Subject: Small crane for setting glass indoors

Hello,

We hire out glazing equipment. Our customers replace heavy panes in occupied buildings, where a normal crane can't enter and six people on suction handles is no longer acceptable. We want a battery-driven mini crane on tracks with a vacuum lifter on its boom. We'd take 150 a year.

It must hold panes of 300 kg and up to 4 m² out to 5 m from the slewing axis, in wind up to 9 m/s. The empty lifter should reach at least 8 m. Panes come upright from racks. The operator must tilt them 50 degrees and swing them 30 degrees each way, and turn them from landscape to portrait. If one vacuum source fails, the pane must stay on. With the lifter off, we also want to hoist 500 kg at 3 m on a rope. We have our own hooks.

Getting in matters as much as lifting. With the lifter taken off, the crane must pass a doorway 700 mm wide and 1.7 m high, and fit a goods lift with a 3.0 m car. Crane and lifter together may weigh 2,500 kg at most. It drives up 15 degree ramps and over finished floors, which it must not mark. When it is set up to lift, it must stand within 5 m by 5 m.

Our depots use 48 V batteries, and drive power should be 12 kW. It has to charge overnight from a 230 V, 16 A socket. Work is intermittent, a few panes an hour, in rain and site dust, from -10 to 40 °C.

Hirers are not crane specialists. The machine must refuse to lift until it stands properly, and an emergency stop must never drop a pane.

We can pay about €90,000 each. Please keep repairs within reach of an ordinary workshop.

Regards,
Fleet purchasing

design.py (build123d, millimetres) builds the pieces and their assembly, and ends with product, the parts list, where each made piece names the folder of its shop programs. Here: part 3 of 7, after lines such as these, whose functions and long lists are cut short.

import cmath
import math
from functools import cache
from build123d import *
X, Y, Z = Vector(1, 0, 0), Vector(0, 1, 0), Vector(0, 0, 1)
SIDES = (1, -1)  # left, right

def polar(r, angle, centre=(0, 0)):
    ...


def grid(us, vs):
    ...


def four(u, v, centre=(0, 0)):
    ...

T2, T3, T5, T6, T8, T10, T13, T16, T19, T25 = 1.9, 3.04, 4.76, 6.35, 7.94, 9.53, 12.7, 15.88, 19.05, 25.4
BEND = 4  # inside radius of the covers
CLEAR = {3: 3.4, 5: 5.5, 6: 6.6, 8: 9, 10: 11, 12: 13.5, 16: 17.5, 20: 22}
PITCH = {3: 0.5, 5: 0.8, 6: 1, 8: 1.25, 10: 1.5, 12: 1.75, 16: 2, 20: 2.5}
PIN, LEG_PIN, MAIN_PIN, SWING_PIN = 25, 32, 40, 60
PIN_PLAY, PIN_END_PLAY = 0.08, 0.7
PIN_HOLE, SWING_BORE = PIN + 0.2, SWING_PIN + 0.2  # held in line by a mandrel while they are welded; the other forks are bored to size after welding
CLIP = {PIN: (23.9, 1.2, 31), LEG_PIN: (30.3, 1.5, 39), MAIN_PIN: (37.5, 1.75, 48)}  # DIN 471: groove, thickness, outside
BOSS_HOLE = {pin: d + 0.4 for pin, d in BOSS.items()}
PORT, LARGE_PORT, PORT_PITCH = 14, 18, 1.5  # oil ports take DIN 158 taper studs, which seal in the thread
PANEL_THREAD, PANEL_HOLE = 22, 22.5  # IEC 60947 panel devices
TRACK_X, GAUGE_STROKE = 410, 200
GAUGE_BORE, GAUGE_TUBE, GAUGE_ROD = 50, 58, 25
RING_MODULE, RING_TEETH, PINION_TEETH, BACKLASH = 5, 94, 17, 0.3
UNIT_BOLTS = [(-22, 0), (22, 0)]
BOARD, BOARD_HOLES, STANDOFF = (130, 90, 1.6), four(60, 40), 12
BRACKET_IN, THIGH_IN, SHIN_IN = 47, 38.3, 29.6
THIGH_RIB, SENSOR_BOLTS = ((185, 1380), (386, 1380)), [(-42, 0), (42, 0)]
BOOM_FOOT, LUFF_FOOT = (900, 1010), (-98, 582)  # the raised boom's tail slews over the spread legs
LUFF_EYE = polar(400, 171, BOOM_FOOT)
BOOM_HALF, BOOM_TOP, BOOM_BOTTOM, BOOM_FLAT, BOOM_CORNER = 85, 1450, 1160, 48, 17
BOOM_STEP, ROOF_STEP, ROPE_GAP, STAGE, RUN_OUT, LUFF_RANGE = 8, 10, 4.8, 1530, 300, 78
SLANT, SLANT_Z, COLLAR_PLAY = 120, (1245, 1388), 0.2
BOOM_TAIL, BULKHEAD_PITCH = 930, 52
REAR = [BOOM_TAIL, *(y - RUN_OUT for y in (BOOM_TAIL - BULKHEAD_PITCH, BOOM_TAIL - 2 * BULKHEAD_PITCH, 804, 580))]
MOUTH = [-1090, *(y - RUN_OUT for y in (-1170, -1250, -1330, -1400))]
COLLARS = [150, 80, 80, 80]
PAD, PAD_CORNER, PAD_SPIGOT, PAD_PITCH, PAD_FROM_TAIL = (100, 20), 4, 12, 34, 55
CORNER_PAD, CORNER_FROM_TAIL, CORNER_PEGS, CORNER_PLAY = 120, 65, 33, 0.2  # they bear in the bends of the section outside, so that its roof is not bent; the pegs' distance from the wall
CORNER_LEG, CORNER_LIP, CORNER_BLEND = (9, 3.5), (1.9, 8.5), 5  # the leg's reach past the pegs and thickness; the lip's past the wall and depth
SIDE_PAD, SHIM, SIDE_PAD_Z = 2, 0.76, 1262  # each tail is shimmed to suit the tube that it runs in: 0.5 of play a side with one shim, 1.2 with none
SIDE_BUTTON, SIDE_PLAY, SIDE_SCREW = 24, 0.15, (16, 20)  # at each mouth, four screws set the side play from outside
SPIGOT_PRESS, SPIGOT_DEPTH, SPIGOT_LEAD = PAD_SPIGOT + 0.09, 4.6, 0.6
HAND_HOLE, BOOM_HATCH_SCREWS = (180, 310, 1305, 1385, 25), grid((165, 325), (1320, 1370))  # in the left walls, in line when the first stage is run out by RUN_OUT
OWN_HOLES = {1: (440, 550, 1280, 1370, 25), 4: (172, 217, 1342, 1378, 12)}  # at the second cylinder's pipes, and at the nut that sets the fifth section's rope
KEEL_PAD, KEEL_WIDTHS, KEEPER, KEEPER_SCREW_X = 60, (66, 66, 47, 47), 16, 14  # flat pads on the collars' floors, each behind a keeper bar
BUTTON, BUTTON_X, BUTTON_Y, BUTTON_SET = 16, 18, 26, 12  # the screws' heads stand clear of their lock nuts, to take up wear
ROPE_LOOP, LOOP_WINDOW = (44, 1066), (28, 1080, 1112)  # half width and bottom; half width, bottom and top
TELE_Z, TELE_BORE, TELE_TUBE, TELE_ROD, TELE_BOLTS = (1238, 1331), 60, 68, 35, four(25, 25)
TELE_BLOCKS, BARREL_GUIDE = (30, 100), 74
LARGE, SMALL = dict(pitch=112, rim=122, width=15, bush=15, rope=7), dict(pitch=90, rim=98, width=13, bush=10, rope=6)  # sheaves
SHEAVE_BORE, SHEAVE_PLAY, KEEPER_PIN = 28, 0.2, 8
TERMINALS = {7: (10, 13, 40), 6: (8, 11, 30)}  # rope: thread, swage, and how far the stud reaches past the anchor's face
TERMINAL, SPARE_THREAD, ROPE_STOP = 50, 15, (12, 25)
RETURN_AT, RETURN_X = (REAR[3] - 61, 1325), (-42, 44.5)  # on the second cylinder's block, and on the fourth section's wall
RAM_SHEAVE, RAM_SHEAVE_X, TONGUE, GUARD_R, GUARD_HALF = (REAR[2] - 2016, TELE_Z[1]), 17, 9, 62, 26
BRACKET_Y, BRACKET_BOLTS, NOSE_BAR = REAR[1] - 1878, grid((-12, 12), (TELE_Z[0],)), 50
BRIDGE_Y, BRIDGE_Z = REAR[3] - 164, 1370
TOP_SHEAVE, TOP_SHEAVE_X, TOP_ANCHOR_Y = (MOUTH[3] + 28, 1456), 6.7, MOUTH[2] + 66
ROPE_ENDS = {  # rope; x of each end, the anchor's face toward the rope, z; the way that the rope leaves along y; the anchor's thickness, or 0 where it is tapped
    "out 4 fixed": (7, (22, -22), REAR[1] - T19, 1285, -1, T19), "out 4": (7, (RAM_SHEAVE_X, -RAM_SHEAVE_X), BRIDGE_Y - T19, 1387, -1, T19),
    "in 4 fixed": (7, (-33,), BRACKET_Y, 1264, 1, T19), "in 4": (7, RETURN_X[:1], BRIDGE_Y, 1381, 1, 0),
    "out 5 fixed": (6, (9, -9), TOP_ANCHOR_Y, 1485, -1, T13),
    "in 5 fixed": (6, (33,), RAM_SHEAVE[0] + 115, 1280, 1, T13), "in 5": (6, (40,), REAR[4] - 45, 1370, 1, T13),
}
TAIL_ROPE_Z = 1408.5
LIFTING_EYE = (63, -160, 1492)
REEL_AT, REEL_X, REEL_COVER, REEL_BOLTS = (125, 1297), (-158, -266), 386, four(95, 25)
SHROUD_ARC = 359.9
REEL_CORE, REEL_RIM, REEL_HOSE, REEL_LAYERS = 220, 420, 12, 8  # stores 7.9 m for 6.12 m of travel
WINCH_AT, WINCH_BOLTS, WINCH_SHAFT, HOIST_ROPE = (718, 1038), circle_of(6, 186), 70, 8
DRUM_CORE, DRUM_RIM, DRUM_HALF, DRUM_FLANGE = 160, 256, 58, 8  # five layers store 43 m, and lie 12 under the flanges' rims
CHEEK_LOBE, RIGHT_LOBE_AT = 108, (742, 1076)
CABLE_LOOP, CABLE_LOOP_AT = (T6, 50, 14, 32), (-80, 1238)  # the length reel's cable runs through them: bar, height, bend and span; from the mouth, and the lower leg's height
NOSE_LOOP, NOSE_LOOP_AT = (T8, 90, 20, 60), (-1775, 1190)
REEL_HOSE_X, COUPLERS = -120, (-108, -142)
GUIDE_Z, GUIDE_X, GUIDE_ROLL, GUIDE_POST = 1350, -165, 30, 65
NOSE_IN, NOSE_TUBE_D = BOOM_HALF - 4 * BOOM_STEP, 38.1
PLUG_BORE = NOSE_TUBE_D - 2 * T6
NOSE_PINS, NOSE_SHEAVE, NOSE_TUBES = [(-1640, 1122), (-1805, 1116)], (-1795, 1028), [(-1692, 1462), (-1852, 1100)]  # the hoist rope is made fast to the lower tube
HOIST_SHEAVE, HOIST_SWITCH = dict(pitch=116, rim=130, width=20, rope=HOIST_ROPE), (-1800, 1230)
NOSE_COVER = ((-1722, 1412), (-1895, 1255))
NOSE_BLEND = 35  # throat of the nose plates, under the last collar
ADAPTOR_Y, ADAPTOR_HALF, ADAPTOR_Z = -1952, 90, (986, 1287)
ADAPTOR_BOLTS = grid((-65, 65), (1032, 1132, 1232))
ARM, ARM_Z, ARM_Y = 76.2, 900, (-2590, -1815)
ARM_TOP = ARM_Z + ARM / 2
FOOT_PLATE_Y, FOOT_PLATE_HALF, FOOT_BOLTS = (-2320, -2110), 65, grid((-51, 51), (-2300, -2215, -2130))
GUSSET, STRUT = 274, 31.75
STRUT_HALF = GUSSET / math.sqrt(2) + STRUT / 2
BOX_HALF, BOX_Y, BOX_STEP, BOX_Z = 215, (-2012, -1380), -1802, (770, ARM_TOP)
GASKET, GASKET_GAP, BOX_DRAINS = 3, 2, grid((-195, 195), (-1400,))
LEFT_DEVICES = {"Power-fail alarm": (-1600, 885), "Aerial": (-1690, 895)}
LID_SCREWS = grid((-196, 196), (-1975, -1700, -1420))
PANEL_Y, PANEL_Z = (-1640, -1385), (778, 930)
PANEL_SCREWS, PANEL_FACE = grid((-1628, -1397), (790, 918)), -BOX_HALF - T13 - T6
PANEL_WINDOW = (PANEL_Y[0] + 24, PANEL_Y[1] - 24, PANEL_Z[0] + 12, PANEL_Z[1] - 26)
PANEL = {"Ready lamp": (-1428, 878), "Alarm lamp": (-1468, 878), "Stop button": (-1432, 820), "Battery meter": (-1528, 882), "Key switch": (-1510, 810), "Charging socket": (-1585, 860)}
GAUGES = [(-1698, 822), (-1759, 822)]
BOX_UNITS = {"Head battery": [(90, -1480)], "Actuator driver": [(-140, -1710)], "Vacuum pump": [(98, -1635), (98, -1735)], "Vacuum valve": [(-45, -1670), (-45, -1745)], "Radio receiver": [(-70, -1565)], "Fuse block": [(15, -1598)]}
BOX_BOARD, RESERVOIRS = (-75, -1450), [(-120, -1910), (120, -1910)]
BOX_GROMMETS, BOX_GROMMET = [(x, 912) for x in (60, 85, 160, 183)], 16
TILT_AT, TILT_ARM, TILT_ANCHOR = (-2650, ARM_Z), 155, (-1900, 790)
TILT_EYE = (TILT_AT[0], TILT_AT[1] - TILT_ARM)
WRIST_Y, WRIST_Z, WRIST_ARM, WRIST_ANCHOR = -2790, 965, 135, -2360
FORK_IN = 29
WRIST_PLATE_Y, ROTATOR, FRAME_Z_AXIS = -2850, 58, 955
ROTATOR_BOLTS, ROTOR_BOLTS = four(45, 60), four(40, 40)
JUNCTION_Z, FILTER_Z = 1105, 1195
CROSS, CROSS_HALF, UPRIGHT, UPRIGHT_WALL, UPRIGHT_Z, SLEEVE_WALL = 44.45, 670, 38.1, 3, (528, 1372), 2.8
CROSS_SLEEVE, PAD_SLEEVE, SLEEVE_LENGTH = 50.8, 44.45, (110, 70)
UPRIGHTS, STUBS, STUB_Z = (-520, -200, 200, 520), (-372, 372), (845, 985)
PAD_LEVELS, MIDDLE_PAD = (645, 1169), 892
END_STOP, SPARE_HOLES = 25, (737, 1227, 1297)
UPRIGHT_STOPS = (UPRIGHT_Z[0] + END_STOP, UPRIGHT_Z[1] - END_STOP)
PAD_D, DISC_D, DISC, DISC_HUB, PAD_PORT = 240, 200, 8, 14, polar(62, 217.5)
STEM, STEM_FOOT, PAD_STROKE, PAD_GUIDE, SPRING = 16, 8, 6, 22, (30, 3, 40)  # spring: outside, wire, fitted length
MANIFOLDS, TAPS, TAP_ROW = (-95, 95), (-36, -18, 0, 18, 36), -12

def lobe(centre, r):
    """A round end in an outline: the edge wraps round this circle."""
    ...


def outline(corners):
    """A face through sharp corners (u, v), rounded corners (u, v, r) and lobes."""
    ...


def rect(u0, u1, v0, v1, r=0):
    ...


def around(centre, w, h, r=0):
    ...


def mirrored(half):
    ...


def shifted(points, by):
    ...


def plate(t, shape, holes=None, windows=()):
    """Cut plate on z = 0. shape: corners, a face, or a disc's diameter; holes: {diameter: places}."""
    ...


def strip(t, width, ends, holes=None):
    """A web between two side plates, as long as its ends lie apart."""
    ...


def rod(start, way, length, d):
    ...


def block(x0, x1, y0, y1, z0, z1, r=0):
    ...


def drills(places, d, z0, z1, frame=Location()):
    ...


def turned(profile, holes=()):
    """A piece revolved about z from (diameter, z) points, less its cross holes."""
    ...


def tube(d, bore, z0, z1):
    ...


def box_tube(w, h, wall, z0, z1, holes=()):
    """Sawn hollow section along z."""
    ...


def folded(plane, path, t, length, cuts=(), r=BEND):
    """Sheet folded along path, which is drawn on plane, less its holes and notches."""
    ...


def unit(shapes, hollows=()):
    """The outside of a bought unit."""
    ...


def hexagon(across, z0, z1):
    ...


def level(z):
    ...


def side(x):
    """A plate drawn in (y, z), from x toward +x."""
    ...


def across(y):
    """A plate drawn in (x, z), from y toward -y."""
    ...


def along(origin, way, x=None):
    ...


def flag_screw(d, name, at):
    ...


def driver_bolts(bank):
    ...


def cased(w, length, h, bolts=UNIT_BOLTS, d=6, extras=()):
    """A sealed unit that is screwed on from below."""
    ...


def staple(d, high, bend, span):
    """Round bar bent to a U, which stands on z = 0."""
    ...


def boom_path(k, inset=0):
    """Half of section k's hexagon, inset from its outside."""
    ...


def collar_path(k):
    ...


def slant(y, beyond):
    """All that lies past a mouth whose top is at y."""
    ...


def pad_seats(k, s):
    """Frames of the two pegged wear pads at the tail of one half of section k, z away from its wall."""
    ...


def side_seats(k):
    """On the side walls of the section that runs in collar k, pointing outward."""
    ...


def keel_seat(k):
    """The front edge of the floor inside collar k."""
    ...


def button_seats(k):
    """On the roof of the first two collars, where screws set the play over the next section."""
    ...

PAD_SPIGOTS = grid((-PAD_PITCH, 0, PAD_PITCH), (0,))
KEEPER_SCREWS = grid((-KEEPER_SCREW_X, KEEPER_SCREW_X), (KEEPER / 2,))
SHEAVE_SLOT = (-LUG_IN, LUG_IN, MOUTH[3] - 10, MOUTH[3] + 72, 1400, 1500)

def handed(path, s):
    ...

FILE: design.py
def section_half(k, s):
    cuts = [slant(MOUTH[k], -200)] + [hole for at in pad_seats(k, s).values() for hole in drills(PAD_SPIGOTS, PAD_SPIGOT, -T5 - 1, 1, at)]
    cuts += [at * rod((0, 0, 0), -Z, 20, BUTTON) for at in button_seats(k)] + [block(*SHEAVE_SLOT)] * (k == 3)
    cuts += [at * rod((0, 0, 0), Z, 20, SIDE_BUTTON) for at in side_seats(k)]
    cuts += [side(0) * block(*hole[:4], 0, BOOM_HALF + 1, hole[4]) for hole in (HAND_HOLE * (k < 4), OWN_HOLES.get(k)) if hole]
    if k < 4:
        half = KEEL_WIDTHS[k] / 2 + 0.2
        cuts.append(keel_seat(k) * block(-half, half, -1, KEEPER + KEEL_PAD + 0.2, -1, T8))
    return folded(Plane.XZ.offset(-REAR[k]), handed(boom_path(k), s), T5, REAR[k] - MOUTH[k] + SLANT + 10, cuts, BOOM_CORNER - T5)


def collar_half(k, s):
    rear = MOUTH[k] + COLLARS[k]
    cuts = [slant(MOUTH[k], -200), slant(rear, 200), *drills(KEEPER_SCREWS, CLEAR[6], -T6 - 1, 1, keel_seat(k))]
    cuts += [at * rod((0, 0, 1), -Z, T6 + 2, 8) for at in button_seats(k)] + [at * rod((0, 0, 0), Z, 20, SIDE_SCREW[0]) for at in side_seats(k)] + [block(*SHEAVE_SLOT)] * (k == 3)
    return folded(Plane.XZ.offset(-rear - 10), handed(collar_path(k), s), T6, COLLARS[k] + SLANT + 20, cuts, BOOM_CORNER + COLLAR_PLAY)


def make_section_1_left():
    return section_half(0, 1)


def make_section_1_right():
    return section_half(0, -1)


def make_section_2_left():
    return section_half(1, 1)


def make_section_2_right():
    return section_half(1, -1)


def make_section_3_left():
    return section_half(2, 1)


def make_section_3_right():
    return section_half(2, -1)


def make_section_4_left():
    return section_half(3, 1)


def make_section_4_right():
    return section_half(3, -1)


def make_section_5_left():
    return section_half(4, 1)


def make_section_5_right():
    return section_half(4, -1)


def make_collar_1_left():
    return collar_half(0, 1)


def make_collar_1_right():
    return collar_half(0, -1)


def make_collar_2_left():
    return collar_half(1, 1)


def make_collar_2_right():
    return collar_half(1, -1)


def make_collar_3_left():
    return collar_half(2, 1)


def make_collar_3_right():
    return collar_half(2, -1)


def make_collar_4_left():
    return collar_half(3, 1)


def make_collar_4_right():
    return collar_half(3, -1)


def rope_holes(end):
    _, xs, _, z, *_ = ROPE_ENDS[end]
    return grid(xs, (z,))


def bulkhead(k, holes):
    corners = [(x, z, BOOM_CORNER - T5) for x, z in boom_path(k, T5 + 0.2)[1:-1]]
    return plate(T19, mirrored(corners), holes)


def make_bulkhead_1():
    """A socket reaches the nuts of the fourth section's ropes through the upper holes."""
    return bulkhead(0, {CLEAR[16]: [(0, TELE_Z[0])], 24: grid((-44, 44), (TELE_Z[0],)), 30: rope_holes("out 4 fixed")})


def make_bulkhead_2():
    return bulkhead(1, {TELE_ROD + 3: [(0, TELE_Z[0])], CLEAR[10]: shifted(TELE_BOLTS, (0, TELE_Z[0])) + rope_holes("out 4 fixed"), CLEAR[16]: [(0, TELE_Z[1])]})


def make_bulkhead_3(bore=BARREL_GUIDE):
    return bulkhead(2, {bore: [(0, TELE_Z[0])], TELE_ROD + 3: [(0, TELE_Z[1])], CLEAR[10]: shifted(TELE_BOLTS, (0, TELE_Z[1])), 20: rope_holes("out 4 fixed")})


def make_barrel_guide():
    """Carries the first cylinder's barrel; its flange lies behind the third bulkhead."""
    bore, d = TELE_TUBE + 0.6, BARREL_GUIDE + 0.09
    return turned([(bore + 2, 2.5), (d + 8, 2.5), (d + 8, 0), (d, 0), (d, 1 - T19), (d - 1.5, -T19), (bore + 2, -T19), (bore, 2 - T19), (bore, 1.5)])


def pegged(body):
    with BuildPart() as pad:
        add(body)
        with BuildSketch(), Locations(*PAD_SPIGOTS):
            Circle(SPIGOT_PRESS / 2)
        extrude(amount=-SPIGOT_DEPTH)
        chamfer(edges().filter_by(GeomType.CIRCLE).filter_by_position(Axis.Z, -SPIGOT_DEPTH - 0.01, 0.01 - SPIGOT_DEPTH).filter_by(lambda edge: edge.is_closed), SPIGOT_LEAD)
    return pad.part


def make_side_pad():
    return pegged(plate(SIDE_PAD, around((0, 0), *PAD, PAD_CORNER)))


def make_pad_shim():
    return plate(SHIM, around((0, 0), *PAD, PAD_CORNER), {PAD_SPIGOT + 0.5: PAD_SPIGOTS})


CORNER_SEAT = ((CORNER_PEGS - BOOM_CORNER, -BOOM_CORNER), BOOM_CORNER)  # centre and radius of the bend that a corner pad lies on, and of its sliding face
CORNER_FACE = ((CORNER_SEAT[0][0] + BOOM_STEP, ROOF_STEP - BOOM_CORNER), BOOM_CORNER - T5 - CORNER_PLAY)


def make_wear_pad():
    """Wrapped round the section's upper corner; y runs toward the wall."""
    (reach, leg), (lip, deep), wall = CORNER_LEG, CORNER_LIP, CORNER_PEGS
    with BuildPart() as pad:
        with BuildSketch(Plane.YZ) as section:
            add(outline(rect(-reach, CORNER_FACE[0][0], -deep, leg)))
            add(outline(rect(CORNER_FACE[0][0], wall + lip, -deep, CORNER_FACE[0][1] + 5)))
            with Locations(CORNER_FACE[0]):
                Circle(CORNER_FACE[1])
            add(outline(rect(-reach, wall + lip, -deep, ROOF_STEP)), mode=Mode.INTERSECT)
            add(outline([(-2 * reach, 0), (wall, 0, BOOM_CORNER), (wall, -2 * BOOM_CORNER), (-2 * reach, -2 * BOOM_CORNER)]), mode=Mode.SUBTRACT)
            fillet(section.vertices().filter_by(lambda v: v.X > 0 and abs(v.Y - leg) < 0.01), CORNER_BLEND)
        extrude(amount=CORNER_PAD / 2, both=True)
    return pegged(pad.part)


def make_thick_wear_pad():
    return pegged(plate(T10, around((0, 0), *PAD, PAD_CORNER)))


def wear_button(hole, t):
    """A push fit in the section's wall, so that it stays there while the next section enters; its screw moves it in."""
    d = hole + SPIGOT_PRESS - PAD_SPIGOT
    return turned([(0, 0), (d - 2 * SPIGOT_LEAD, 0), (d, SPIGOT_LEAD), (d, t - SPIGOT_LEAD), (d - 2 * SPIGOT_LEAD, t), (0, t)])


def make_side_button():
    return wear_button(SIDE_BUTTON, T6)


def keel_pad(k):
    """It lies in a notch of the section's floor, and slides out forward once the next section is run out and its keeper is off."""
    return plate(T8, rect(-KEEL_WIDTHS[k] / 2, KEEL_WIDTHS[k] / 2, KEEPER, KEEPER + KEEL_PAD, 1))


def make_wide_keel_pad():
    return keel_pad(0)


def make_narrow_keel_pad():
    return keel_pad(2)


def make_pad_keeper():
    return plate(T6, rect(-KEEL_WIDTHS[-1] / 2, KEEL_WIDTHS[-1] / 2, 0, KEEPER, 1), {6: KEEPER_SCREWS})


def make_roof_button():
    return wear_button(BUTTON, T8)


def collar_yoke(k):
    """Stiffens the collar's floor under its pad; the hoist rope runs through the window."""
    _, (flat, bottom), (half, knuckle), *_ = collar_path(k)
    (wide, low), (window, sill, lintel) = ROPE_LOOP, LOOP_WINDOW
    shape = mirrored([(flat, bottom, BOOM_CORNER + COLLAR_PLAY + T6), (half - 4, knuckle - 4 * math.sqrt(3)), (half + 4, knuckle - 12), (wide + 14, bottom - 16, 20), (wide, bottom - 40, 20), (wide, low, 12)])
    return plate(T10, shape, windows=[rect(-window, window, sill, lintel, 10)])


def make_first_yoke():
    return collar_yoke(0)


def make_second_yoke():
    return collar_yoke(1)


TELE_GLAND, TELE_PISTON, TELE_END = 40, 40, 20
TELE_LENGTH = TELE_GLAND + STAGE + TELE_PISTON + TELE_END


def stub_axle(shoulder, bush):
    """For a sheave's bush on z = 0, with a DIN 471 groove past it."""
    groove, t, _ = CLIP[PIN]
    d, seat = PIN - PIN_PLAY, bush + SHEAVE_PLAY
    return turned([(0, -shoulder), (34, -shoulder), (34, -SHEAVE_PLAY), (d, -SHEAVE_PLAY), (d, seat), (groove, seat), (groove, seat + t + 0.1), (d, seat + t + 0.1), (d, seat + 3.1), (d - 1, seat + 3.6), (0, seat + 3.6)])


def telescope_cylinder(k, nose, holes):
    """z runs forward from the rear face of the valve block."""
    half = TELE_TUBE / 2
    body = [block(-half, half, -half, half, 0, TELE_BLOCKS[k], 4), rod((0, 0, 0), Z, TELE_LENGTH, TELE_TUBE - 0.1), *nose]
    return unit(body, [rod((0, 0, TELE_GLAND), Z, STAGE + TELE_PISTON, TELE_BORE + 0.1), rod((0, 0, 0), Z, 50, TELE_ROD + 0.1), *drills(TELE_BOLTS, 10, 0, 22), *holes])


FIRST_NOSE, NOSE_BOLTS = REAR[1] - T19 - BRACKET_Y, shifted(BRACKET_BOLTS, (0, -TELE_Z[0]))
SECOND_NOSE, GUARD_BOLTS = REAR[2] - T19 - RAM_SHEAVE[0] + GUARD_R, grid((0,), (-12, 12))


def make_first_cylinder():
    """Its nose passes through the third section's bulkhead, and then takes the rope bracket."""
    return telescope_cylinder(0, [rod((0, 0, FIRST_NOSE), -Z, FIRST_NOSE - TELE_LENGTH + 5, NOSE_BAR)], drills(NOSE_BOLTS, 10, FIRST_NOSE - 22, FIRST_NOSE))


def make_second_cylinder():
    """Two sheaves push on its axis, one each side of its tongue; its block carries a third, and its arm the rope that draws the fifth section in."""
    axis, eye = SECOND_NOSE - GUARD_R, REAR[2] - T19 - ROPE_ENDS["in 5 fixed"][2]
    (u, v), = shifted(rope_holes("in 5 fixed"), (0, -TELE_Z[1]))
    inner, block_face = RAM_SHEAVE_X - LARGE["width"] / 2, -RETURN_X[0] - LARGE["width"] / 2
    arm = plate(T13, [(0, -30), (u - 9, -30), (u - 9, v - 9, 6), (u + 9, v - 9, 6), (u + 9, v + 9, 6), (u + 1, v + 17), (u + 1, 10, 10), (0, 10)], {CLEAR[8]: [(u, v)]})
    nose = [rod((0, 0, eye + T13), -Z, eye + T13 - TELE_LENGTH + 5, 56), block(-TONGUE, TONGUE, -25, 25, eye, SECOND_NOSE), level(eye) * arm]
    nose += [along((s * inner, 0, axis), X * s) * stub_axle(inner, LARGE["bush"]) for s in SIDES]
    nose.append(along((-block_face, RETURN_AT[1] - TELE_Z[1], REAR[2] - T19 - RETURN_AT[0]), -X) * stub_axle(3, LARGE["bush"]))
    return telescope_cylinder(1, nose, drills(GUARD_BOLTS, 8, SECOND_NOSE - 18, SECOND_NOSE))


def make_telescope_rod():
    """z runs forward from the end that is screwed to the bulkhead behind."""
    tip = BULKHEAD_PITCH + TELE_LENGTH - TELE_END
    return unit([rod((0, 0, 0), Z, tip, TELE_ROD), rod((0, 0, tip), -Z, TELE_PISTON, TELE_BORE)], drills([(0, 0)], 16, 0, 32))


def make_sheave_guard():
    """Keeps the ropes in their grooves, and leads the cylinder's nose back into the fifth section."""
    path = [(0, GUARD_R), *(polar(GUARD_R / math.cos(math.pi / 8), 112.5 + 45 * k) for k in range(4)), (0, -GUARD_R)]
    return folded(Plane.YZ.offset(-GUARD_HALF), path[::-1], T3, 2 * GUARD_HALF, drills(GUARD_BOLTS, CLEAR[8], 0, T3, across(-GUARD_R)))


def groove_radii(size):
    """Of a sheave's groove, 7 per cent over its rope, and of the groove's floor."""
    return round(0.535 * size["rope"], 1), (size["pitch"] - size["rope"]) / 2


def rope_groove(size, z):
    r, floor = groove_radii(size)
    return revolve(Plane.XZ * outline([lobe((floor + r, z), r), lobe((size["rim"], z), r)]), Axis.Z)


def sheave_blank(size):
    """From the face where its bush lies flush; a recess takes the circlip where the bush is short."""
    w, bush, rim = size["width"], size["bush"], size["rim"]
    recess = [(34, w), (34, bush)] * (bush < w)
    return turned([(SHEAVE_BORE, 0.5), (SHEAVE_BORE + 1, 0), (rim, 0), (rim, w), *recess, (SHEAVE_BORE, bush)])


def make_large_sheave():
    return unit([sheave_blank(LARGE)], [rope_groove(LARGE, LARGE["width"] / 2)])


def make_small_sheave():
    return unit([sheave_blank(SMALL)], [rope_groove(SMALL, SMALL["width"] / 2)])


def make_sheave_bush(size):
    return tube(SHEAVE_BORE, PIN, 0, size["bush"])


def nose_sheave_blank():
    hub, half, rim = NOSE_IN / 2 - SHEAVE_PLAY, HOIST_SHEAVE["width"] / 2, HOIST_SHEAVE["rim"]
    return turned([(PIN + 0.2, -hub), (50, -hub), (50, -half), (rim, -half), (rim, half), (50, half), (50, hub), (PIN + 0.2, hub)])


def make_nose_sheave():
    return unit([nose_sheave_blank()], [rope_groove(HOIST_SHEAVE, 0)])


FOURTH_WALL, FIFTH_WALL = (boom_path(k, T5)[3][0] for k in (3, 4))
RETURN_KEEPER = polar((SMALL["rim"] + KEEPER_PIN) / 2 + 1, 50, RETURN_AT)


def make_stub_axle():
    return stub_axle(FOURTH_WALL - RETURN_X[1] - SMALL["width"] / 2, SMALL["bush"])


def make_stub_doubler():
    return plate(T5, around(RETURN_AT, 110, 120, 12), {34.4: [RETURN_AT], KEEPER_PIN: [RETURN_KEEPER]})


def make_rope_bracket():
    return plate(T19, [lobe((0, TELE_Z[0]), NOSE_BAR / 2), lobe(*rope_holes("in 4 fixed"), 9.5)], {CLEAR[10]: BRACKET_BOLTS + rope_holes("in 4 fixed")})


def make_rope_bridge():
    """Across the fourth section, welded to its roof and both walls; the notch passes the rope to the fifth."""
    x, top = boom_path(3, T5 + 0.2)[3]
    notch = [(37, BRIDGE_Z), (37, BRIDGE_Z + 7, 4), (50, BRIDGE_Z + 7, 4), (50, BRIDGE_Z)]
    shape = [*notch, (x, BRIDGE_Z), (x, top, BOOM_CORNER - T5), (-x, top, BOOM_CORNER - T5), (-x, BRIDGE_Z - 4), (-30, BRIDGE_Z - 4), (-26, BRIDGE_Z)]
    return plate(T19, shape, {CLEAR[10]: rope_holes("out 4"), 10: rope_holes("in 4")})


def make_wall_anchor():
    (x, z), = rope_holes("in 5")
    return plate(T13, [(FIFTH_WALL, z - 20), (FIFTH_WALL, z + 15), (x - 9, z + 9, 5), (x - 9, z - 9, 5)], {CLEAR[8]: [(x, z)]})


def make_tail_anchor():
    """Bears on the end of the fifth section's roof; the stops of its two ropes lie behind the slots."""
    (x, roof), top, r = boom_path(4)[3], TAIL_ROPE_Z + 6, SMALL["rope"] / 2 + 0.3
    slot = [(TOP_SHEAVE_X + r, top), (TOP_SHEAVE_X + r, TAIL_ROPE_Z - r, 3), (TOP_SHEAVE_X - r, TAIL_ROPE_Z - r, 3), (TOP_SHEAVE_X - r, top)]
    return plate(T13, mirrored([(GUARD_HALF + 3, roof - 7, 3), (GUARD_HALF + 7, roof - BOOM_CORNER), (x, roof - BOOM_CORNER), (x, top, 14), *slot]))


def make_rope_stop():
    d, length = ROPE_STOP
    return tube(d, 0, 0, length)


def make_rope_terminal(rope):
    """z = 0 is the anchor's face toward the rope."""
    thread, swage, reach = TERMINALS[rope]
    return turned([(0, -reach), (thread, -reach), (thread, SPARE_THREAD), (swage, SPARE_THREAD), (swage, TERMINAL - 2), (rope + 2, TERMINAL), (0, TERMINAL)])


COLLAR_TOPS = [collar_path(k)[-1][1] for k in range(4)]
TOP_KEEPER = polar((SMALL["rim"] + KEEPER_PIN) / 2 + 1, 145, TOP_SHEAVE)


def make_rope_lug():
    y, z = TOP_SHEAVE[0], COLLAR_TOPS[3]
    return plate(T8, [(y - 26, z), (y + 46, z), lobe(TOP_SHEAVE, 24), lobe(TOP_KEEPER, 11)], {PIN_HOLE: [TOP_SHEAVE], KEEPER_PIN: [TOP_KEEPER]})


def make_top_anchor():
    """The fifth section's ropes are set here, from outside."""
    holes = rope_holes("out 5 fixed")
    return plate(T13, mirrored([(42, COLLAR_TOPS[2]), lobe(holes[0], 13)]), {CLEAR[8]: holes})


def make_anchor_gusset():
    y, z = TOP_ANCHOR_Y, COLLAR_TOPS[2]
    return plate(T10, [(y, z), (y, z + 40), (y - 8, z + 40), (y - 58, z + 5), (y - 58, z)])

def foot_cheek(lobe_at, holes, windows=()):
    rear = BOOM_TAIL - 10
    shape = [lobe(lobe_at, CHEEK_LOBE), lobe(BOOM_FOOT, 66), (rear, 1260, 80), (rear, 1400, 20), (20, 1400, 20), (20, 1215, 40), (260, 1052, 80)]
    return plate(T13, shape, {MAIN_PIN: [BOOM_FOOT, LUFF_EYE], **holes}, windows)


def make_left_foot_cheek():
    """The winch is lifted into the slot from below."""
    slot = [lobe(shifted([WINCH_AT], (0, -down))[0], WINCH_SHAFT / 2 + 1) for down in (0, 2 * CHEEK_LOBE)]
    return foot_cheek(WINCH_AT, {8: shifted(WINCH_BOLTS, WINCH_AT), 6: BOOM_HATCH_SCREWS}, [slot, rect(*HAND_HOLE)])


def make_right_foot_cheek():
    return foot_cheek(RIGHT_LOBE_AT, {20: [REEL_AT], 8: [flag_screw(MAIN_PIN, "boom foot", BOOM_FOOT), flag_screw(MAIN_PIN, "luff eye", LUFF_EYE)]})


def make_boom_hatch():
    front, rear, low, top, _ = HAND_HOLE
    return plate(T2, rect(front - 25, rear + 25, low - 8, top + 8, 8), {CLEAR[6]: BOOM_HATCH_SCREWS})


def make_winch_case():
    """z runs outward from the left foot cheek's outer face."""
    return unit([rod((0, 0, 0), Z, 12, 206), rod((0, 0, 0), Z, 45, 150), rod((0, 0, 0), Z, 85, 100), rod((0, 0, 0), -Z, 150, WINCH_SHAFT)], drills(WINCH_BOLTS, CLEAR[8], 0, 12))


def make_winch_drum():
    middle, bore = -BOOM_HALF - T13, WINCH_SHAFT + 0.2
    half = [(DRUM_RIM, DRUM_HALF + DRUM_FLANGE), (DRUM_RIM, DRUM_HALF), (DRUM_CORE, DRUM_HALF)]
    outside = [(d, middle + z) for d, z in half] + [(d, middle - z) for d, z in reversed(half)]
    return turned([*outside, (0, outside[-1][1]), (0, -150.5), (bore, -150.5), (bore, outside[0][1])])


REEL_SEAT = -BOOM_HALF - T13


def make_reel_spindle():
    """Spindle and spring case; z runs outward from the right foot cheek."""
    face = REEL_SEAT - REEL_X[1] - T3
    return unit([rod((0, 0, 0), -Z, 12, 20), rod((0, 0, 0), Z, 60, 60), rod((0, 0, 46), Z, face - 46, 250)], drills(REEL_BOLTS, 8, face - 16, face))


def make_reel_drum():
    return turned([(60.2, 1), (REEL_RIM, 1), (REEL_RIM, 7), (REEL_CORE, 9), (REEL_CORE, 36), (REEL_RIM, 38), (REEL_RIM, 44), (60.2, 44)])


def make_reel_face():
    return plate(T3, REEL_COVER, {CLEAR[8]: REEL_BOLTS})


def make_reel_shroud():
    """Rolled from a strip, with its seam at the bottom."""
    with BuildPart() as shroud:
        with BuildSketch(Plane.XZ):
            add(outline(rect(REEL_COVER / 2 - T2, REEL_COVER / 2, 0, REEL_X[0] - REEL_X[1] - T3)))
        revolve(axis=Axis.Z, revolution_arc=SHROUD_ARC)
    return shroud.part


STRAP_Y, STRAP_Z = REEL_AT[0] - 222, (1235, 1365)


def make_reel_strap():
    """Guard over the hose where it leaves the reel; it steadies the cover."""
    edge = REEL_AT[0] - REEL_COVER / 2
    path = [(-235, edge), (-235, STRAP_Y - 14), (-BOOM_HALF - 2, STRAP_Y - 14)]
    return folded(Plane.XY.offset(STRAP_Z[0]), path, T3, STRAP_Z[1] - STRAP_Z[0], [rod((REEL_HOSE_X, STRAP_Y, GUIDE_Z - 12), -Y, 30, 34)])


def make_sensor_pad():
    return plate(T10, around((0, 0), 110, 44, 6), {6: SENSOR_BOLTS})


def make_length_reel():
    body = [block(-55, 55, -20, 20, 0, 6, 5), rod((32, -72, 0), Z, 55, 132), rod((32, -72, 55), Z, 8, 70), block(-22, 22, -30, 14, 0, 40, 5)]
    return unit(body, drills(SENSOR_BOLTS, CLEAR[6], 0, 6) + drills(SENSOR_BOLTS, 16, 6, 70))


def make_inclinometer():
    return unit([block(-55, 55, -20, 20, 0, 6, 5), block(-28, 28, -20, 20, 0, 30, 5)], drills(SENSOR_BOLTS, CLEAR[6], 0, 6))


GUIDE_HOLES = [(0, -GUIDE_ROLL), (0, GUIDE_ROLL)]


def make_guide_plate():
    return plate(T6, around((0, 0), 46, 96, 12), {CLEAR[8]: GUIDE_HOLES})


def make_guide_base():
    return plate(T10, around((0, 0), 28, 88, 6), {8: GUIDE_HOLES})


def make_guide_roller():
    return turned([(0, -9), (6.4, -9), (8, -8.2), (8, -2), (6.2, -2), (6.2, 0), (20, 0), (22, 1), (22, GUIDE_POST), (8, GUIDE_POST), (8, GUIDE_POST - 18), (0, GUIDE_POST - 18)])


def make_cable_loop():
    return staple(*CABLE_LOOP)


def make_nose_loop():
    return staple(*NOSE_LOOP)


def make_lifting_eye():
    _, y, z = LIFTING_EYE
    return plate(T13, [(y - 60, BOOM_TOP), (y + 60, BOOM_TOP), lobe((y, z), 30)], {36: [(y, z)]})


def make_nose_plate():
    y, (low, high) = MOUTH[3], SLANT_Z
    shape = [(y, high + 20), lobe(NOSE_TUBES[0], 32), (-1745, 1410, 40), (-1912, 1255, 25), (-1895, 1150, 60), lobe(NOSE_SHEAVE, 74), (-1705, 1062, 25), (-1608, 1070, 25), (-1608, 1168, 20),
             (y - SLANT - 4, 1172, NOSE_BLEND), (y - SLANT, low), (y, high)]
    return plate(T8, shape, {PIN_HOLE: [*NOSE_PINS, NOSE_SHEAVE], NOSE_TUBE_D + 0.4: NOSE_TUBES, 18: [(-1762, 985), (-1868, 1205), (-1800, 1280)], 6: shifted(UNIT_BOLTS, HOIST_SWITCH)})


def make_nose_tube():
    return tube(NOSE_TUBE_D, PLUG_BORE, -NOSE_IN - T8, NOSE_IN + T8)


def make_tube_plug():
    return turned([(0, -10), (PLUG_BORE, -10), (PLUG_BORE, 0), (NOSE_TUBE_D, 0), (NOSE_TUBE_D - 3, 3), (0, 3)])


def make_hoist_switch():
    """The hook block lifts the weight that hangs from its lever."""
    body = [block(-30, 30, -14, 14, 0, 6, 3), block(-15, 15, -34, 34, 0, 28, 4), rod((0, -34, 18), -Y, 10, 14), block(-3, 30, -46, -42, 14, 22)]
    return unit(body, drills(UNIT_BOLTS, CLEAR[6], 0, 6))


LIGHT_BOLTS = shifted(UNIT_BOLTS, (0, 62))


def make_nose_cover():
    return strip(T5, 2 * NOSE_IN, NOSE_COVER, {CLEAR[6]: LIGHT_BOLTS})


def make_work_light():
    return cased(84, 40, 30, extras=[block(-36, 36, -14, 14, 30, 34, 6)])


def make_hose_bracket():
    """Holds the reel hose's end and its two quick couplers."""
    return plate(T8, rect(GUIDE_X, -NOSE_IN - T8, GUIDE_Z - 26, GUIDE_Z + 26, 0), {PORT: grid(COUPLERS, (GUIDE_Z,))})


def make_quick_coupler():
    """On a swivel elbow, so that it hangs down."""
    return unit([rod((0, 0, 0), -Z, 16, PORT), hexagon(22, 0, 10), rod((0, 0, 10), Z, 30, 19), rod((0, 0, 29), -Y, 18, 17), rod((0, -16, 29), -Y, 42, 26), rod((0, -58, 29), -Y, 8, 18)])


# ================================================================ vacuum head: adaptor, arm and box
def make_adaptor_cheek():
    y = ADAPTOR_Y + T19
    return plate(T13, [lobe(NOSE_PINS[0], 36), (-1830, 1180, 60), (y, 1185), (y, 1050), (-1830, 1062, 60)], {PIN_HOLE: NOSE_PINS})


def make_adaptor_plate():
    return plate(T19, rect(-ADAPTOR_HALF, ADAPTOR_HALF, *ADAPTOR_Z, 4), {16: ADAPTOR_BOLTS})


def make_bracket_back():
    return plate(T16, rect(-ADAPTOR_HALF, ADAPTOR_HALF, *ADAPTOR_Z, 4), {CLEAR[16]: ADAPTOR_BOLTS})


GUSSET_CORNER = (ADAPTOR_Y - T16, ARM_TOP + 2 * T13)


def make_gusset():
    """It alone bears the twist of a swung load; the strut covers its thickness"""
    y, z = GUSSET_CORNER
    return plate(T19, [(y, z), (y, z + GUSSET), (y - GUSSET, z)])


def make_strut():
    """Tube along the gusset's edge, mitred at 45 degrees both ends."""
    half = STRUT_HALF
    mitre = outline([(-STRUT, STRUT - half), (STRUT, -STRUT - half), (STRUT, STRUT + half), (-STRUT, half - STRUT)])
    with BuildPart() as strut:
        add(tube(STRUT, STRUT - 2 * T5, -half - STRUT, half + STRUT))
        extrude(Plane.XZ * mitre, amount=STRUT, both=True, mode=Mode.INTERSECT)
    return strut.part


def make_bracket_foot():
    return plate(T13, rect(-FOOT_PLATE_HALF, FOOT_PLATE_HALF, *FOOT_PLATE_Y, 10), {CLEAR[10]: FOOT_BOLTS})


def make_arm_pad():
    return plate(T13, rect(-FOOT_PLATE_HALF, FOOT_PLATE_HALF, *FOOT_PLATE_Y, 10), {10: FOOT_BOLTS})


def make_arm():
    return box_tube(ARM, ARM, T6, -ARM_Y[1], -ARM_Y[0])


def make_arm_ear():
    return plate(T8, [(-2460, ARM_Z - 28), (-2460, ARM_Z + 28), lobe(TILT_AT, 48)], {BOSS_HOLE[PIN]: [TILT_AT]})


def make_actuator_lug():
    z = ARM_Z - ARM / 2
    return plate(T8, [(-2150, z + 35, 6), (BOX_Y[0] - 6, z + 35, 6), (BOX_Y[0] - 6, z - 12, 4), (-1900, z - 22, 30), lobe(TILT_ANCHOR, 27), (-2150, z - 25, 15)], {PIN_HOLE: [TILT_ANCHOR]})


BOX_INNER, BOX_FLOOR, BOX_LEDGE = BOX_HALF - T3, BOX_Z[0] + T3, ARM_Z - ARM / 2


def make_box_tray():
    (front, rear), top = BOX_Y, BOX_Z[1]
    path = [(front, top), (front, BOX_LEDGE - T3), (BOX_STEP, BOX_LEDGE - T3), (BOX_STEP, BOX_Z[0]), (rear, BOX_Z[0]), (rear, top)]
    cuts = drills([p for places in BOX_UNITS.values() for at in places for p in shifted(UNIT_BOLTS, at)], CLEAR[6], BOX_Z[0], BOX_FLOOR)
    cuts += drills(shifted(BOARD_HOLES, BOX_BOARD), 4.2, BOX_Z[0], BOX_FLOOR) + drills([(x, y + dy) for x, y in RESERVOIRS for dy, _ in UNIT_BOLTS], CLEAR[6], BOX_LEDGE - T3, BOX_LEDGE)
    cuts += drills(BOX_DRAINS, 6, BOX_Z[0], BOX_FLOOR) + drills(BOX_GROMMETS, BOX_GROMMET, -T3, 0, across(front)) + [block(-ARM / 2 - 0.3, ARM / 2 + 0.3, front - 1, front + 12, BOX_LEDGE - 10, top + 1)]
    cuts += [Pos(s * BOX_HALF, 0, top) * block(-33, 33, front - 1, rear + 1, -T3 - BEND, 1) for s in SIDES]
    return folded(Plane.YZ.offset(-BOX_INNER), path, T3, 2 * BOX_INNER, cuts)


def box_side(s, holes=()):
    """A side wall with a flange along its top, which the lid is screwed to."""
    (front, rear), (low, top) = BOX_Y, BOX_Z
    path = [(s * BOX_HALF, low), (s * BOX_HALF, top), (s * (BOX_HALF - 32), top)][::s]
    step = block(-300, 300, front - 1, BOX_STEP, low - 1, BOX_LEDGE - T3)
    return folded(Plane.XZ.offset(-rear), path, T3, rear - front, [step, *drills([p for p in LID_SCREWS if p[0] * s > 0], CLEAR[5], top - T3, top), *holes])


def make_left_box_side():
    return box_side(1, drills(LEFT_DEVICES.values(), PANEL_HOLE, 0, T3, side(BOX_INNER)))


def make_right_box_side():
    wall = side(-BOX_HALF)
    window = wall * block(*PANEL_WINDOW, -1, T3 + 1, 8)
    return box_side(-1, [window, *drills(PANEL_SCREWS, CLEAR[5], 0, T3, wall), *drills(GAUGES, 10, 0, T3, wall)])


def make_box_lid():
    return plate(T3, rect(-BOX_HALF - 2, BOX_HALF + 2, BOX_Y[0] - 2, BOX_Y[1] + 2, 5), {CLEAR[5]: LID_SCREWS})


def make_lid_gasket():
    """Closed-cell sponge, drawn as cut; the lid squeezes it by a third."""
    front, rear = BOX_Y
    return plate(GASKET, rect(4 - BOX_HALF, BOX_HALF - 4, front - 2, rear + 2, 5), {CLEAR[5]: LID_SCREWS}, [rect(30 - BOX_HALF, BOX_HALF - 30, front + 10, rear - 10, 5)])


def make_fuse_block():
    return cased(60, 40, 30, extras=[block(x - 5, x + 5, -9, 9, 30, 38, 1) for x in (-18, 0, 18)])


def make_panel_frame():
    return plate(T13, rect(*PANEL_Y, *PANEL_Z, 6), {CLEAR[5]: PANEL_SCREWS}, [rect(*PANEL_WINDOW, 8)])


def make_switch_panel():
    return plate(T6, rect(*PANEL_Y, *PANEL_Z, 6), {CLEAR[5]: PANEL_SCREWS, PANEL_HOLE: list(PANEL.values())})


def make_vacuum_gauge():
    return unit([turned([(0, -14), (10, -14), (10, 0), (50, 0), (50, 14), (44, 14), (44, 12), (0, 12)]), block(-1, 1, -4, 18, 12, 13)])


def make_head_battery():
    return cased(180, 166, 125, extras=drills([(-60, -60), (60, -60)], 12, 125, 135))


def make_actuator_driver():
    return cased(70, 130, 36, extras=[block(x - 1.5, x + 1.5, -58, 30, 36, 46) for x in range(-24, 25, 12)])


def make_vacuum_pump():
    """Diaphragm pump: motor, crankcase and a head on four screws."""
    shapes = [block(-34, 34, -30, 30, 0, 66, 5), block(-36, 36, -36, 36, 66, 88, 14), rod((34, 0, 32), X, 48, 54), *drills(four(26, 26), 7, 88, 91), rod((-36, 0, 77), -X, 14, 9)]
    return unit(shapes, drills(UNIT_BOLTS, 6, 0, 12))


def make_vacuum_valve():
    """Manifold with check valve, release solenoid and vacuum switch."""
    return cased(90, 36, 30, extras=[block(-38, -8, -14, 14, 30, 72, 3), rod((22, 0, 30), Z, 45, 28), block(6, 38, -8, 8, 75, 88)])


def make_reservoir():
    shell = along((-85, 0, 38), X) * turned([(0, 0), (44, 0), (68, 12), (68, 158), (44, 170), (0, 170)])
    return unit([block(-32, 32, -16, 16, 0, 16), shell], drills(UNIT_BOLTS, 6, 0, 12))


# ---------------------------------------------------------------- wrist
def actuator(length, stroke, anchor_width, tube_size, drive):
    """An actuator's case along z from its anchor pin, which lies along x."""
    nose = length - stroke / 2 - 45
    body = [rod((-anchor_width / 2, 0, 0), X, anchor_width, 44), block(-tube_size / 2, tube_size / 2, -tube_size / 2, tube_size / 2, 0, nose, 6), *drive]
    return unit(body, [rod((-60, 0, 0), X, 120, PIN), rod((0, 0, 30), Z, nose, 30.1)])


def actuator_rod(length, stroke, eye_width):
    return unit([rod((0, 0, 35 + stroke / 2), Z, length - 35 - stroke / 2, 30), rod((-eye_width / 2, 0, length), X, eye_width, 40)], [rod((-60, 0, length), X, 120, PIN)])


TILT_LENGTH, WRIST_LENGTH = math.dist(TILT_ANCHOR, TILT_EYE), WRIST_ANCHOR - WRIST_Y


def make_tilt_actuator():
    drive = [block(-27, 27, -27, 27, -40, 0, 6), block(-122, 28, -50, 28, -84, -40, 20), rod((-86, -14, -40), Z, 150, 70), rod((-86, -14, 110), Z, 8, 40)]
    return actuator(TILT_LENGTH, 470, ARM - 1, 54, drive)


def make_tilt_rod():
    return actuator_rod(TILT_LENGTH, 280, 2 * BRACKET_IN - 1)


def make_swing_actuator():
    cover = [block(-56, 62, -30, 30, 42, 105, 8), block(14, 66, -30, 30, 42, 262, 10)]
    return actuator(WRIST_LENGTH, 170, 2 * FORK_IN - 1, 46, cover)


def make_swing_rod():
    return actuator_rod(WRIST_LENGTH, 170, 2 * FORK_IN - 1)


SHELF_Y, YOKE_WEB_Y = -2702, -2738


def make_yoke_plate():
    top = WRIST_Z + BRACKET_IN + T8
    shape = [lobe(TILT_EYE, 30), (-2612, 900, 60), (-2600, top - 8, 15), (-2700, top + 6, 15), (-2748, top + 6, 6), (-2748, 895, 20)]
    return plate(T8, shape, {PIN_HOLE: [TILT_AT, TILT_EYE]})


def make_yoke_shelf():
    return plate(T8, [(-BRACKET_IN, SHELF_Y), (BRACKET_IN, SHELF_Y), (BRACKET_IN, -2765, 20), lobe((0, WRIST_Y), 38), (-BRACKET_IN, -2765, 20)], {PIN_HOLE: [(0, WRIST_Y)]})


def make_yoke_web():
    """Keeps the yoke square and carries its shelves; the corners clear their beads"""
    return plate(T8, around((0, WRIST_Z), 2 * BRACKET_IN, 2 * BRACKET_IN, 12))


def make_swing_stay():
    x = -BRACKET_IN - T8
    shape = [(x, -2715), (x, WRIST_ANCHOR - 40, 15), (-95, WRIST_ANCHOR + 20, 20), lobe((-WRIST_ARM, WRIST_ANCHOR), 25), (-95, WRIST_ANCHOR - 32, 10), (-89, -2560, 60), (-78, -2715)]
    return plate(T10, shape, {PIN_HOLE: [(-WRIST_ARM, WRIST_ANCHOR)]})


def make_wrist_ear():
    shape = [(70, WRIST_PLATE_Y), lobe((0, WRIST_Y), 38), (-70, WRIST_Y - 5, 20), lobe((-WRIST_ARM, WRIST_Y), 25), (-90, WRIST_PLATE_Y)]
    return plate(T10, shape, {BOSS_HOLE[PIN]: [(0, WRIST_Y)], PIN_HOLE: [(-WRIST_ARM, WRIST_Y)]})


FILTERS = grid((-42, 42), (FILTER_Z,))


def make_wrist_plate():
    shape = mirrored([(95, 868, 25), (95, 1160, 40), (76, 1240, 25)])
    fixings = shifted(UNIT_BOLTS, (0, JUNCTION_Z)) + [(x, z + dz) for x, z in FILTERS for dz, _ in UNIT_BOLTS]
    return plate(T13, shape, {CLEAR[10]: shifted(ROTATOR_BOLTS, (0, FRAME_Z_AXIS)), CLEAR[6]: fixings})


def make_junction_box():
    return cased(110, 70, 150)


def make_vacuum_filter():
    """Body and screw-on bowl."""
    return cased(60, 34, 34, extras=[turned([(0, 34), (52, 34), (52, 84), (36, 100), (0, 100)])])


def make_rotator_case():
    """Worm slewing drive with its gearmotor; z runs forward from the wrist plate, y is up."""
    body = [rod((0, 0, 0), Z, 44, 176), rod((-85, 88, 28), X, 170, 54), block(85, 130, 56, 120, 2, 54, 8), rod((130, 88, 28), X, 95, 52)]
    return unit(body, [rod((0, 0, 22), Z, 30, 110.1), *drills(ROTATOR_BOLTS, 10, 0, 18)])


def make_rotator_ring():
    return unit([rod((0, 0, 22.1), Z, 30, 110), rod((0, 0, 44.5), Z, ROTATOR - 44.5, 120), *drills(ROTOR_BOLTS, 19, 44.5, ROTATOR)], drills(ROTOR_BOLTS, 10, ROTATOR - 13.5, ROTATOR))


# ---------------------------------------------------------------- pad frame
def make_hub_plate():
    return plate(T13, around((0, 0), 116, 116, 18), {CLEAR[10]: ROTOR_BOLTS})


def make_cross_beam():
    """Along z; y is up. Each sleeve's screw enters a hole from below."""
    locate = [rod((0, 0, x), -Y, CROSS, CLEAR[6]) for x in UPRIGHTS + STUBS]
    tapped = [rod((0, 0, x), Y, CROSS, 6) for x in (END_STOP - CROSS_HALF, CROSS_HALF - END_STOP, *(x + dx for x in MANIFOLDS for dx, _ in UNIT_BOLTS))]
    return box_tube(CROSS, CROSS, T6, -CROSS_HALF, CROSS_HALF, locate + tapped)


def make_upright():
    low, top = UPRIGHT_Z
    locate = [rod((0, 0, z), Y, UPRIGHT, CLEAR[6]) for z in PAD_LEVELS] + [rod((0, -UPRIGHT, z), Y, 2 * UPRIGHT, CLEAR[6]) for z in SPARE_HOLES]
    return box_tube(UPRIGHT, UPRIGHT, UPRIGHT_WALL, low, top, locate + [rod((0, 0, z), -X, UPRIGHT, CLEAR[6]) for z in UPRIGHT_STOPS])


def make_stub_upright():
    return box_tube(UPRIGHT, UPRIGHT, UPRIGHT_WALL, *STUB_Z, [rod((0, 0, MIDDLE_PAD), Y, UPRIGHT, CLEAR[6])])


def make_cross_sleeve():
    half = SLEEVE_LENGTH[0] / 2
    return box_tube(CROSS_SLEEVE, CROSS_SLEEVE, SLEEVE_WALL, -half, half, [rod((0, 0, 0), -Y, CROSS_SLEEVE, CLEAR[6])])


def make_pad_sleeve():
    half = SLEEVE_LENGTH[1] / 2
    return box_tube(PAD_SLEEVE, PAD_SLEEVE, SLEEVE_WALL, -half, half, [rod((0, 0, 0), Y, PAD_SLEEVE, CLEAR[6])])


def make_tube_cap(size, wall):
    inside = size / 2 - wall
    return unit([block(-size / 2, size / 2, -size / 2, size / 2, 0, 4, 1.5 * wall), block(-inside, inside, -inside, inside, -12, 0, 2 * wall / 3)])


STEM_BASE = -DISC_HUB - SPRING[2] - STEM_FOOT  # from the back of the pad's disc
STEM_SEAL = -9


def make_pad_stem():
    d, foot = STEM - 0.08, STEM_BASE + STEM_FOOT
    seal = [(d, STEM_SEAL - 1.25), (12.7, STEM_SEAL - 1.25), (12.7, STEM_SEAL + 1.25), (d, STEM_SEAL + 1.25)]
    return turned([(0, STEM_BASE), (34, STEM_BASE), (34, foot), (d, foot), *seal, (d, 0), (d - 1.6, 1), (8, 1), (8, -19), (0, -19)])


def make_pad_guide():
    """Three diameters long, so that a pad which is pressed at its rim still slides; it stops on the stem's foot."""
    low, d = STEM_BASE + STEM_FOOT + PAD_STROKE, PAD_GUIDE + 0.04
    return turned([(STEM + 1.6, low), (d, low), (d, -1.5), (d - 1, -1), (STEM, -1), (STEM, low + 2)])


def make_pad_spring():
    return tube(SPRING[0], SPRING[0] - 2 * SPRING[1], 0, SPRING[2])


def make_pad_disc():
    profile = [(PAD_GUIDE, -DISC_HUB), (36, -DISC_HUB), (36, 0), (DISC_D - 2, 0), (DISC_D, 1), (DISC_D, DISC), (26, DISC), (26, 1), (STEM + 1, 1), (STEM + 1, -1), (PAD_GUIDE, -1)]
    return turned(profile, drills([PAD_PORT], 10, 0, DISC))


PAD_FACE, PAD_LIP, PAD_RING = DISC + 5, (PAD_D, 20), 192


def make_pad_rubber():
    """Sealing lip and ribbed friction face, bonded to the disc."""
    rim = DISC_D + 0.2
    profile = [(28, DISC), (rim, DISC), (rim + 0.4, 2), (rim + 8, 2), PAD_LIP, (PAD_D - 4, 22), (DISC_D - 2, PAD_FACE), (28, PAD_FACE)]
    with BuildPart() as pad:
        add(turned(profile, drills([PAD_PORT], 10, DISC, PAD_FACE)))
        with BuildSketch(Plane.XY.offset(PAD_FACE)), PolarLocations(57, 24):
            Rectangle(72, 2.5)
        extrude(amount=1.5)
        add(tube(PAD_RING + 2.5, PAD_RING - 2.5, PAD_FACE, PAD_FACE + 1))
    return pad.part


def make_pad_washer():
    return tube(24, 8.4, 0, 2)


def make_hose_elbow():
    return unit([rod((0, 0, 0), -Z, 7, 10), hexagon(14, 0, 6), rod((0, 0, 6), Z, 16, 13), rod((0, 0, 15), X, 20, 13)], [rod((0, 0, -7), Z, 22, 6), rod((0, 0, 15), X, 20, 6)])


def make_manifold():
    """One inlet and five outlets with shut-off taps."""
    taps = [rod((x, TAP_ROW, 20), Z, 14, 11) for x in TAPS] + [rod((0, -TAP_ROW, 20), Z, 14, 11)]
    return unit([block(-44, 44, -20, 20, 0, 20, 3), *taps], drills(UNIT_BOLTS, CLEAR[6], 0, 40) + drills(UNIT_BOLTS, 11, 14, 40))


# ================================================================ what each piece is made of
S355, SHEET, BOOM_STEEL, GREEN, BLACK = "structural steel S355", "mild steel S235", "wear steel 450 HB", "#2ba313 paint", "#1a1b1f paint"
MADE = {
    (S355, BLACK): """Sole plate, Deck plate, Skirt, Cross web, Front web, Rear web, Tail plate, Keel plate, Keel sleeve, Housing bulkhead, Housing frame, Battery shelf, Belly plate,
        Front frame, Filler pad, Outer frame plate, Left frame plate, Right frame plate, Frame top, Tension plate, Gauge beam, Idler hub, Idler wheel, Yoke bar, Yoke bridge, Inner leg,
        Idler rail, Spring seat, Stop tube, Gauge lug, Bulkhead 2, Bulkhead 3, Stub axle, Stub doubler, Rope bridge, Wall anchor, Tail anchor, Adaptor cheek, Adaptor plate, Bracket back, Gusset, Strut, Bracket foot""",
    (BOOM_STEEL, BLACK): "Section 2 left, Section 2 right, Section 3 left, Section 3 right, Section 4 left, Section 4 right, Section 5 left, Section 5 right",
    (BOOM_STEEL, GREEN): "Section 1 left, Section 1 right, Collar 1 left, Collar 1 right, Collar 2 left, Collar 2 right, Collar 3 left, Collar 3 right, Collar 4 left, Collar 4 right",
    (SHEET, BLACK): "Side cover, Socket cover, Service cover, Hood, Tank base, Tank shell, Tank end, Tank baffle, Deck cover, Valve hatch, Frame cover",
    (S355, GREEN): """Bracket plate, Bracket rib, Lower ear, Upper ear, Swing boss, Long boss, Short boss, Hip boss, Knee boss, Wrist boss, Thigh plate, Thigh back, Thigh front, Thigh cap, Thigh rib, Stop bar, Shin plate,
        Shin front, Shin back, Shin strap, Leg cylinder cap, Leg cylinder barrel, Leg cylinder head, Leg rod end, Luff cylinder cap, Luff cylinder barrel, Luff cylinder head, Luff rod end, Column flange,
        Column hub, Column disc, Column plate, Column web, Upper column web, Valve plate, First yoke, Second yoke, Bulkhead 1, Rope lug, Top anchor, Anchor gusset, Left foot cheek, Right foot cheek, Lifting eye,
        Sensor pad, Guard pad, Guide base, Guide plate, Nose plate, Nose tube, Nose cover, Hose bracket, Arm pad, Arm, Arm ear, Actuator lug, Yoke plate, Yoke shelf, Yoke web, Swing stay, Wrist ear, Wrist plate""",
    (SHEET, GREEN): "Leg cylinder guard, Boom hatch, Cable loop, Nose loop, Valve cover, Valve cover end, Reel face, Reel shroud, Reel strap, Box tray, Left box side, Right box side, Box lid",
    (SHEET, "#a9adb5 paint"): "Leg handle",
    (S355, "#f0b90f paint"): "Foot plate, Foot lug",
    (S355, "zinc steel"): "Hub plate, Cross beam, Cross sleeve, Upright, Stub upright, Pad sleeve, Pad stem, Pinion washer, Rope bracket, Pad keeper, Leg flag, Main flag, Swing flag",
    (SHEET, "zinc steel"): "Electrics tray, Sheave guard",
    ("stainless steel 304", "stainless steel"): "Lock ring, Pad shim",
    ("alloy steel 42CrMo4", "zinc steel"): "Hip pin, Knee pin, Foot pin, Wrist pin, Anchor pin, Adaptor pin, Nose pin, Sheave pin, Swing pin, Boom pin, Luff pin",
    ("alloy steel 42CrMo4", "steel"): "Slew pinion",
    ("steel C45", BLACK): "Roller, Sprocket",
    ("steel C45", "steel"): "Roller axle, Idler axle",
    ("steel C45", "zinc steel"): "Large sheave, Small sheave",
    ("ductile iron", "steel"): "Leg piston, Luff piston",
    ("ductile iron", "zinc steel"): "Leg cylinder gland, Luff cylinder gland",
    ("hardened shaft steel", "chrome"): "Leg piston rod, Luff piston rod",
    ("spring steel", "zinc steel"): "Pad spring",
    ("spring steel", BLACK): "Recoil spring",
    ("aluminium 6061-T6", "aluminium"): "Pad disc, Guide post",
    ("aluminium 5052-H32", "#e9ebee paint"): "Switch panel, Panel frame",
    ("acetal (POM)", "#b9bcc0 plastic"): "Side pad, Wear pad, Thick wear pad, Wide keel pad, Narrow keel pad, Roof button, Side button, Barrel guide, Nose sheave",
    ("phosphor bronze", "bronze"): "Pad guide",
    ("rubber EPDM", "#2c3144 rubber"): "Suction cup",
    ("foam", "black rubber"): "Lid gasket",
    ("FR4", "green"): "Control board",
}


def tapped(places, d, mouth, floor, pitch=None, male=False):
    return [{"male": male, "d": d, "pitch": pitch or PITCH[d], "from": [u, v, mouth], "to": [u, v, floor]} for u, v in places]


def stud(d, root, tip, pitch=None):
    return tapped([(0, 0)], d, root, tip, pitch, True)


def driver_threads(bank):
    return tapped(driver_bolts(bank), 6, bank["top"], bank["top"] - 15)


def bought(name, grams, finish="black plastic", threads=(), **words):
    return {"bought": name, "grams": grams, "finish": finish, "threads": list(threads), **words}


BARREL_THREAD, UNIT_THREADS = stud(PANEL_THREAD, 0, -15, 1.5), tapped(UNIT_BOLTS, 6, 0, 12)
TRAVEL, GAUGE = "hydraulic travel motor 200 bar, 800 N m at the hub, with planetary gearbox and spring brake", f"hydraulic cylinder {GAUGE_BORE}/{GAUGE_ROD} x {GAUGE_STROKE}, 200 bar, with pin eyes"
RING, REDUCER = f"ball slewing ring with external gear, module {RING_MODULE}, {RING_TEETH} teeth", "worm gearbox 40:1 with hydraulic orbital motor, crossover relief valve and spring brake, 700 N m"
UNION, WINCH = "rotary union, 4 oil ways, with slip ring and encoder", f"winch 7.5 kN for 43 m of rope {HOIST_ROPE} mm, with hydraulic motor, gearbox and automatic brake"
TELESCOPE = [f"{which} hydraulic telescope cylinder {TELE_BORE}/{TELE_ROD} x {STAGE}, 200 bar, rod-fed, with holding and sequence valve" for which in ("first", "second")]
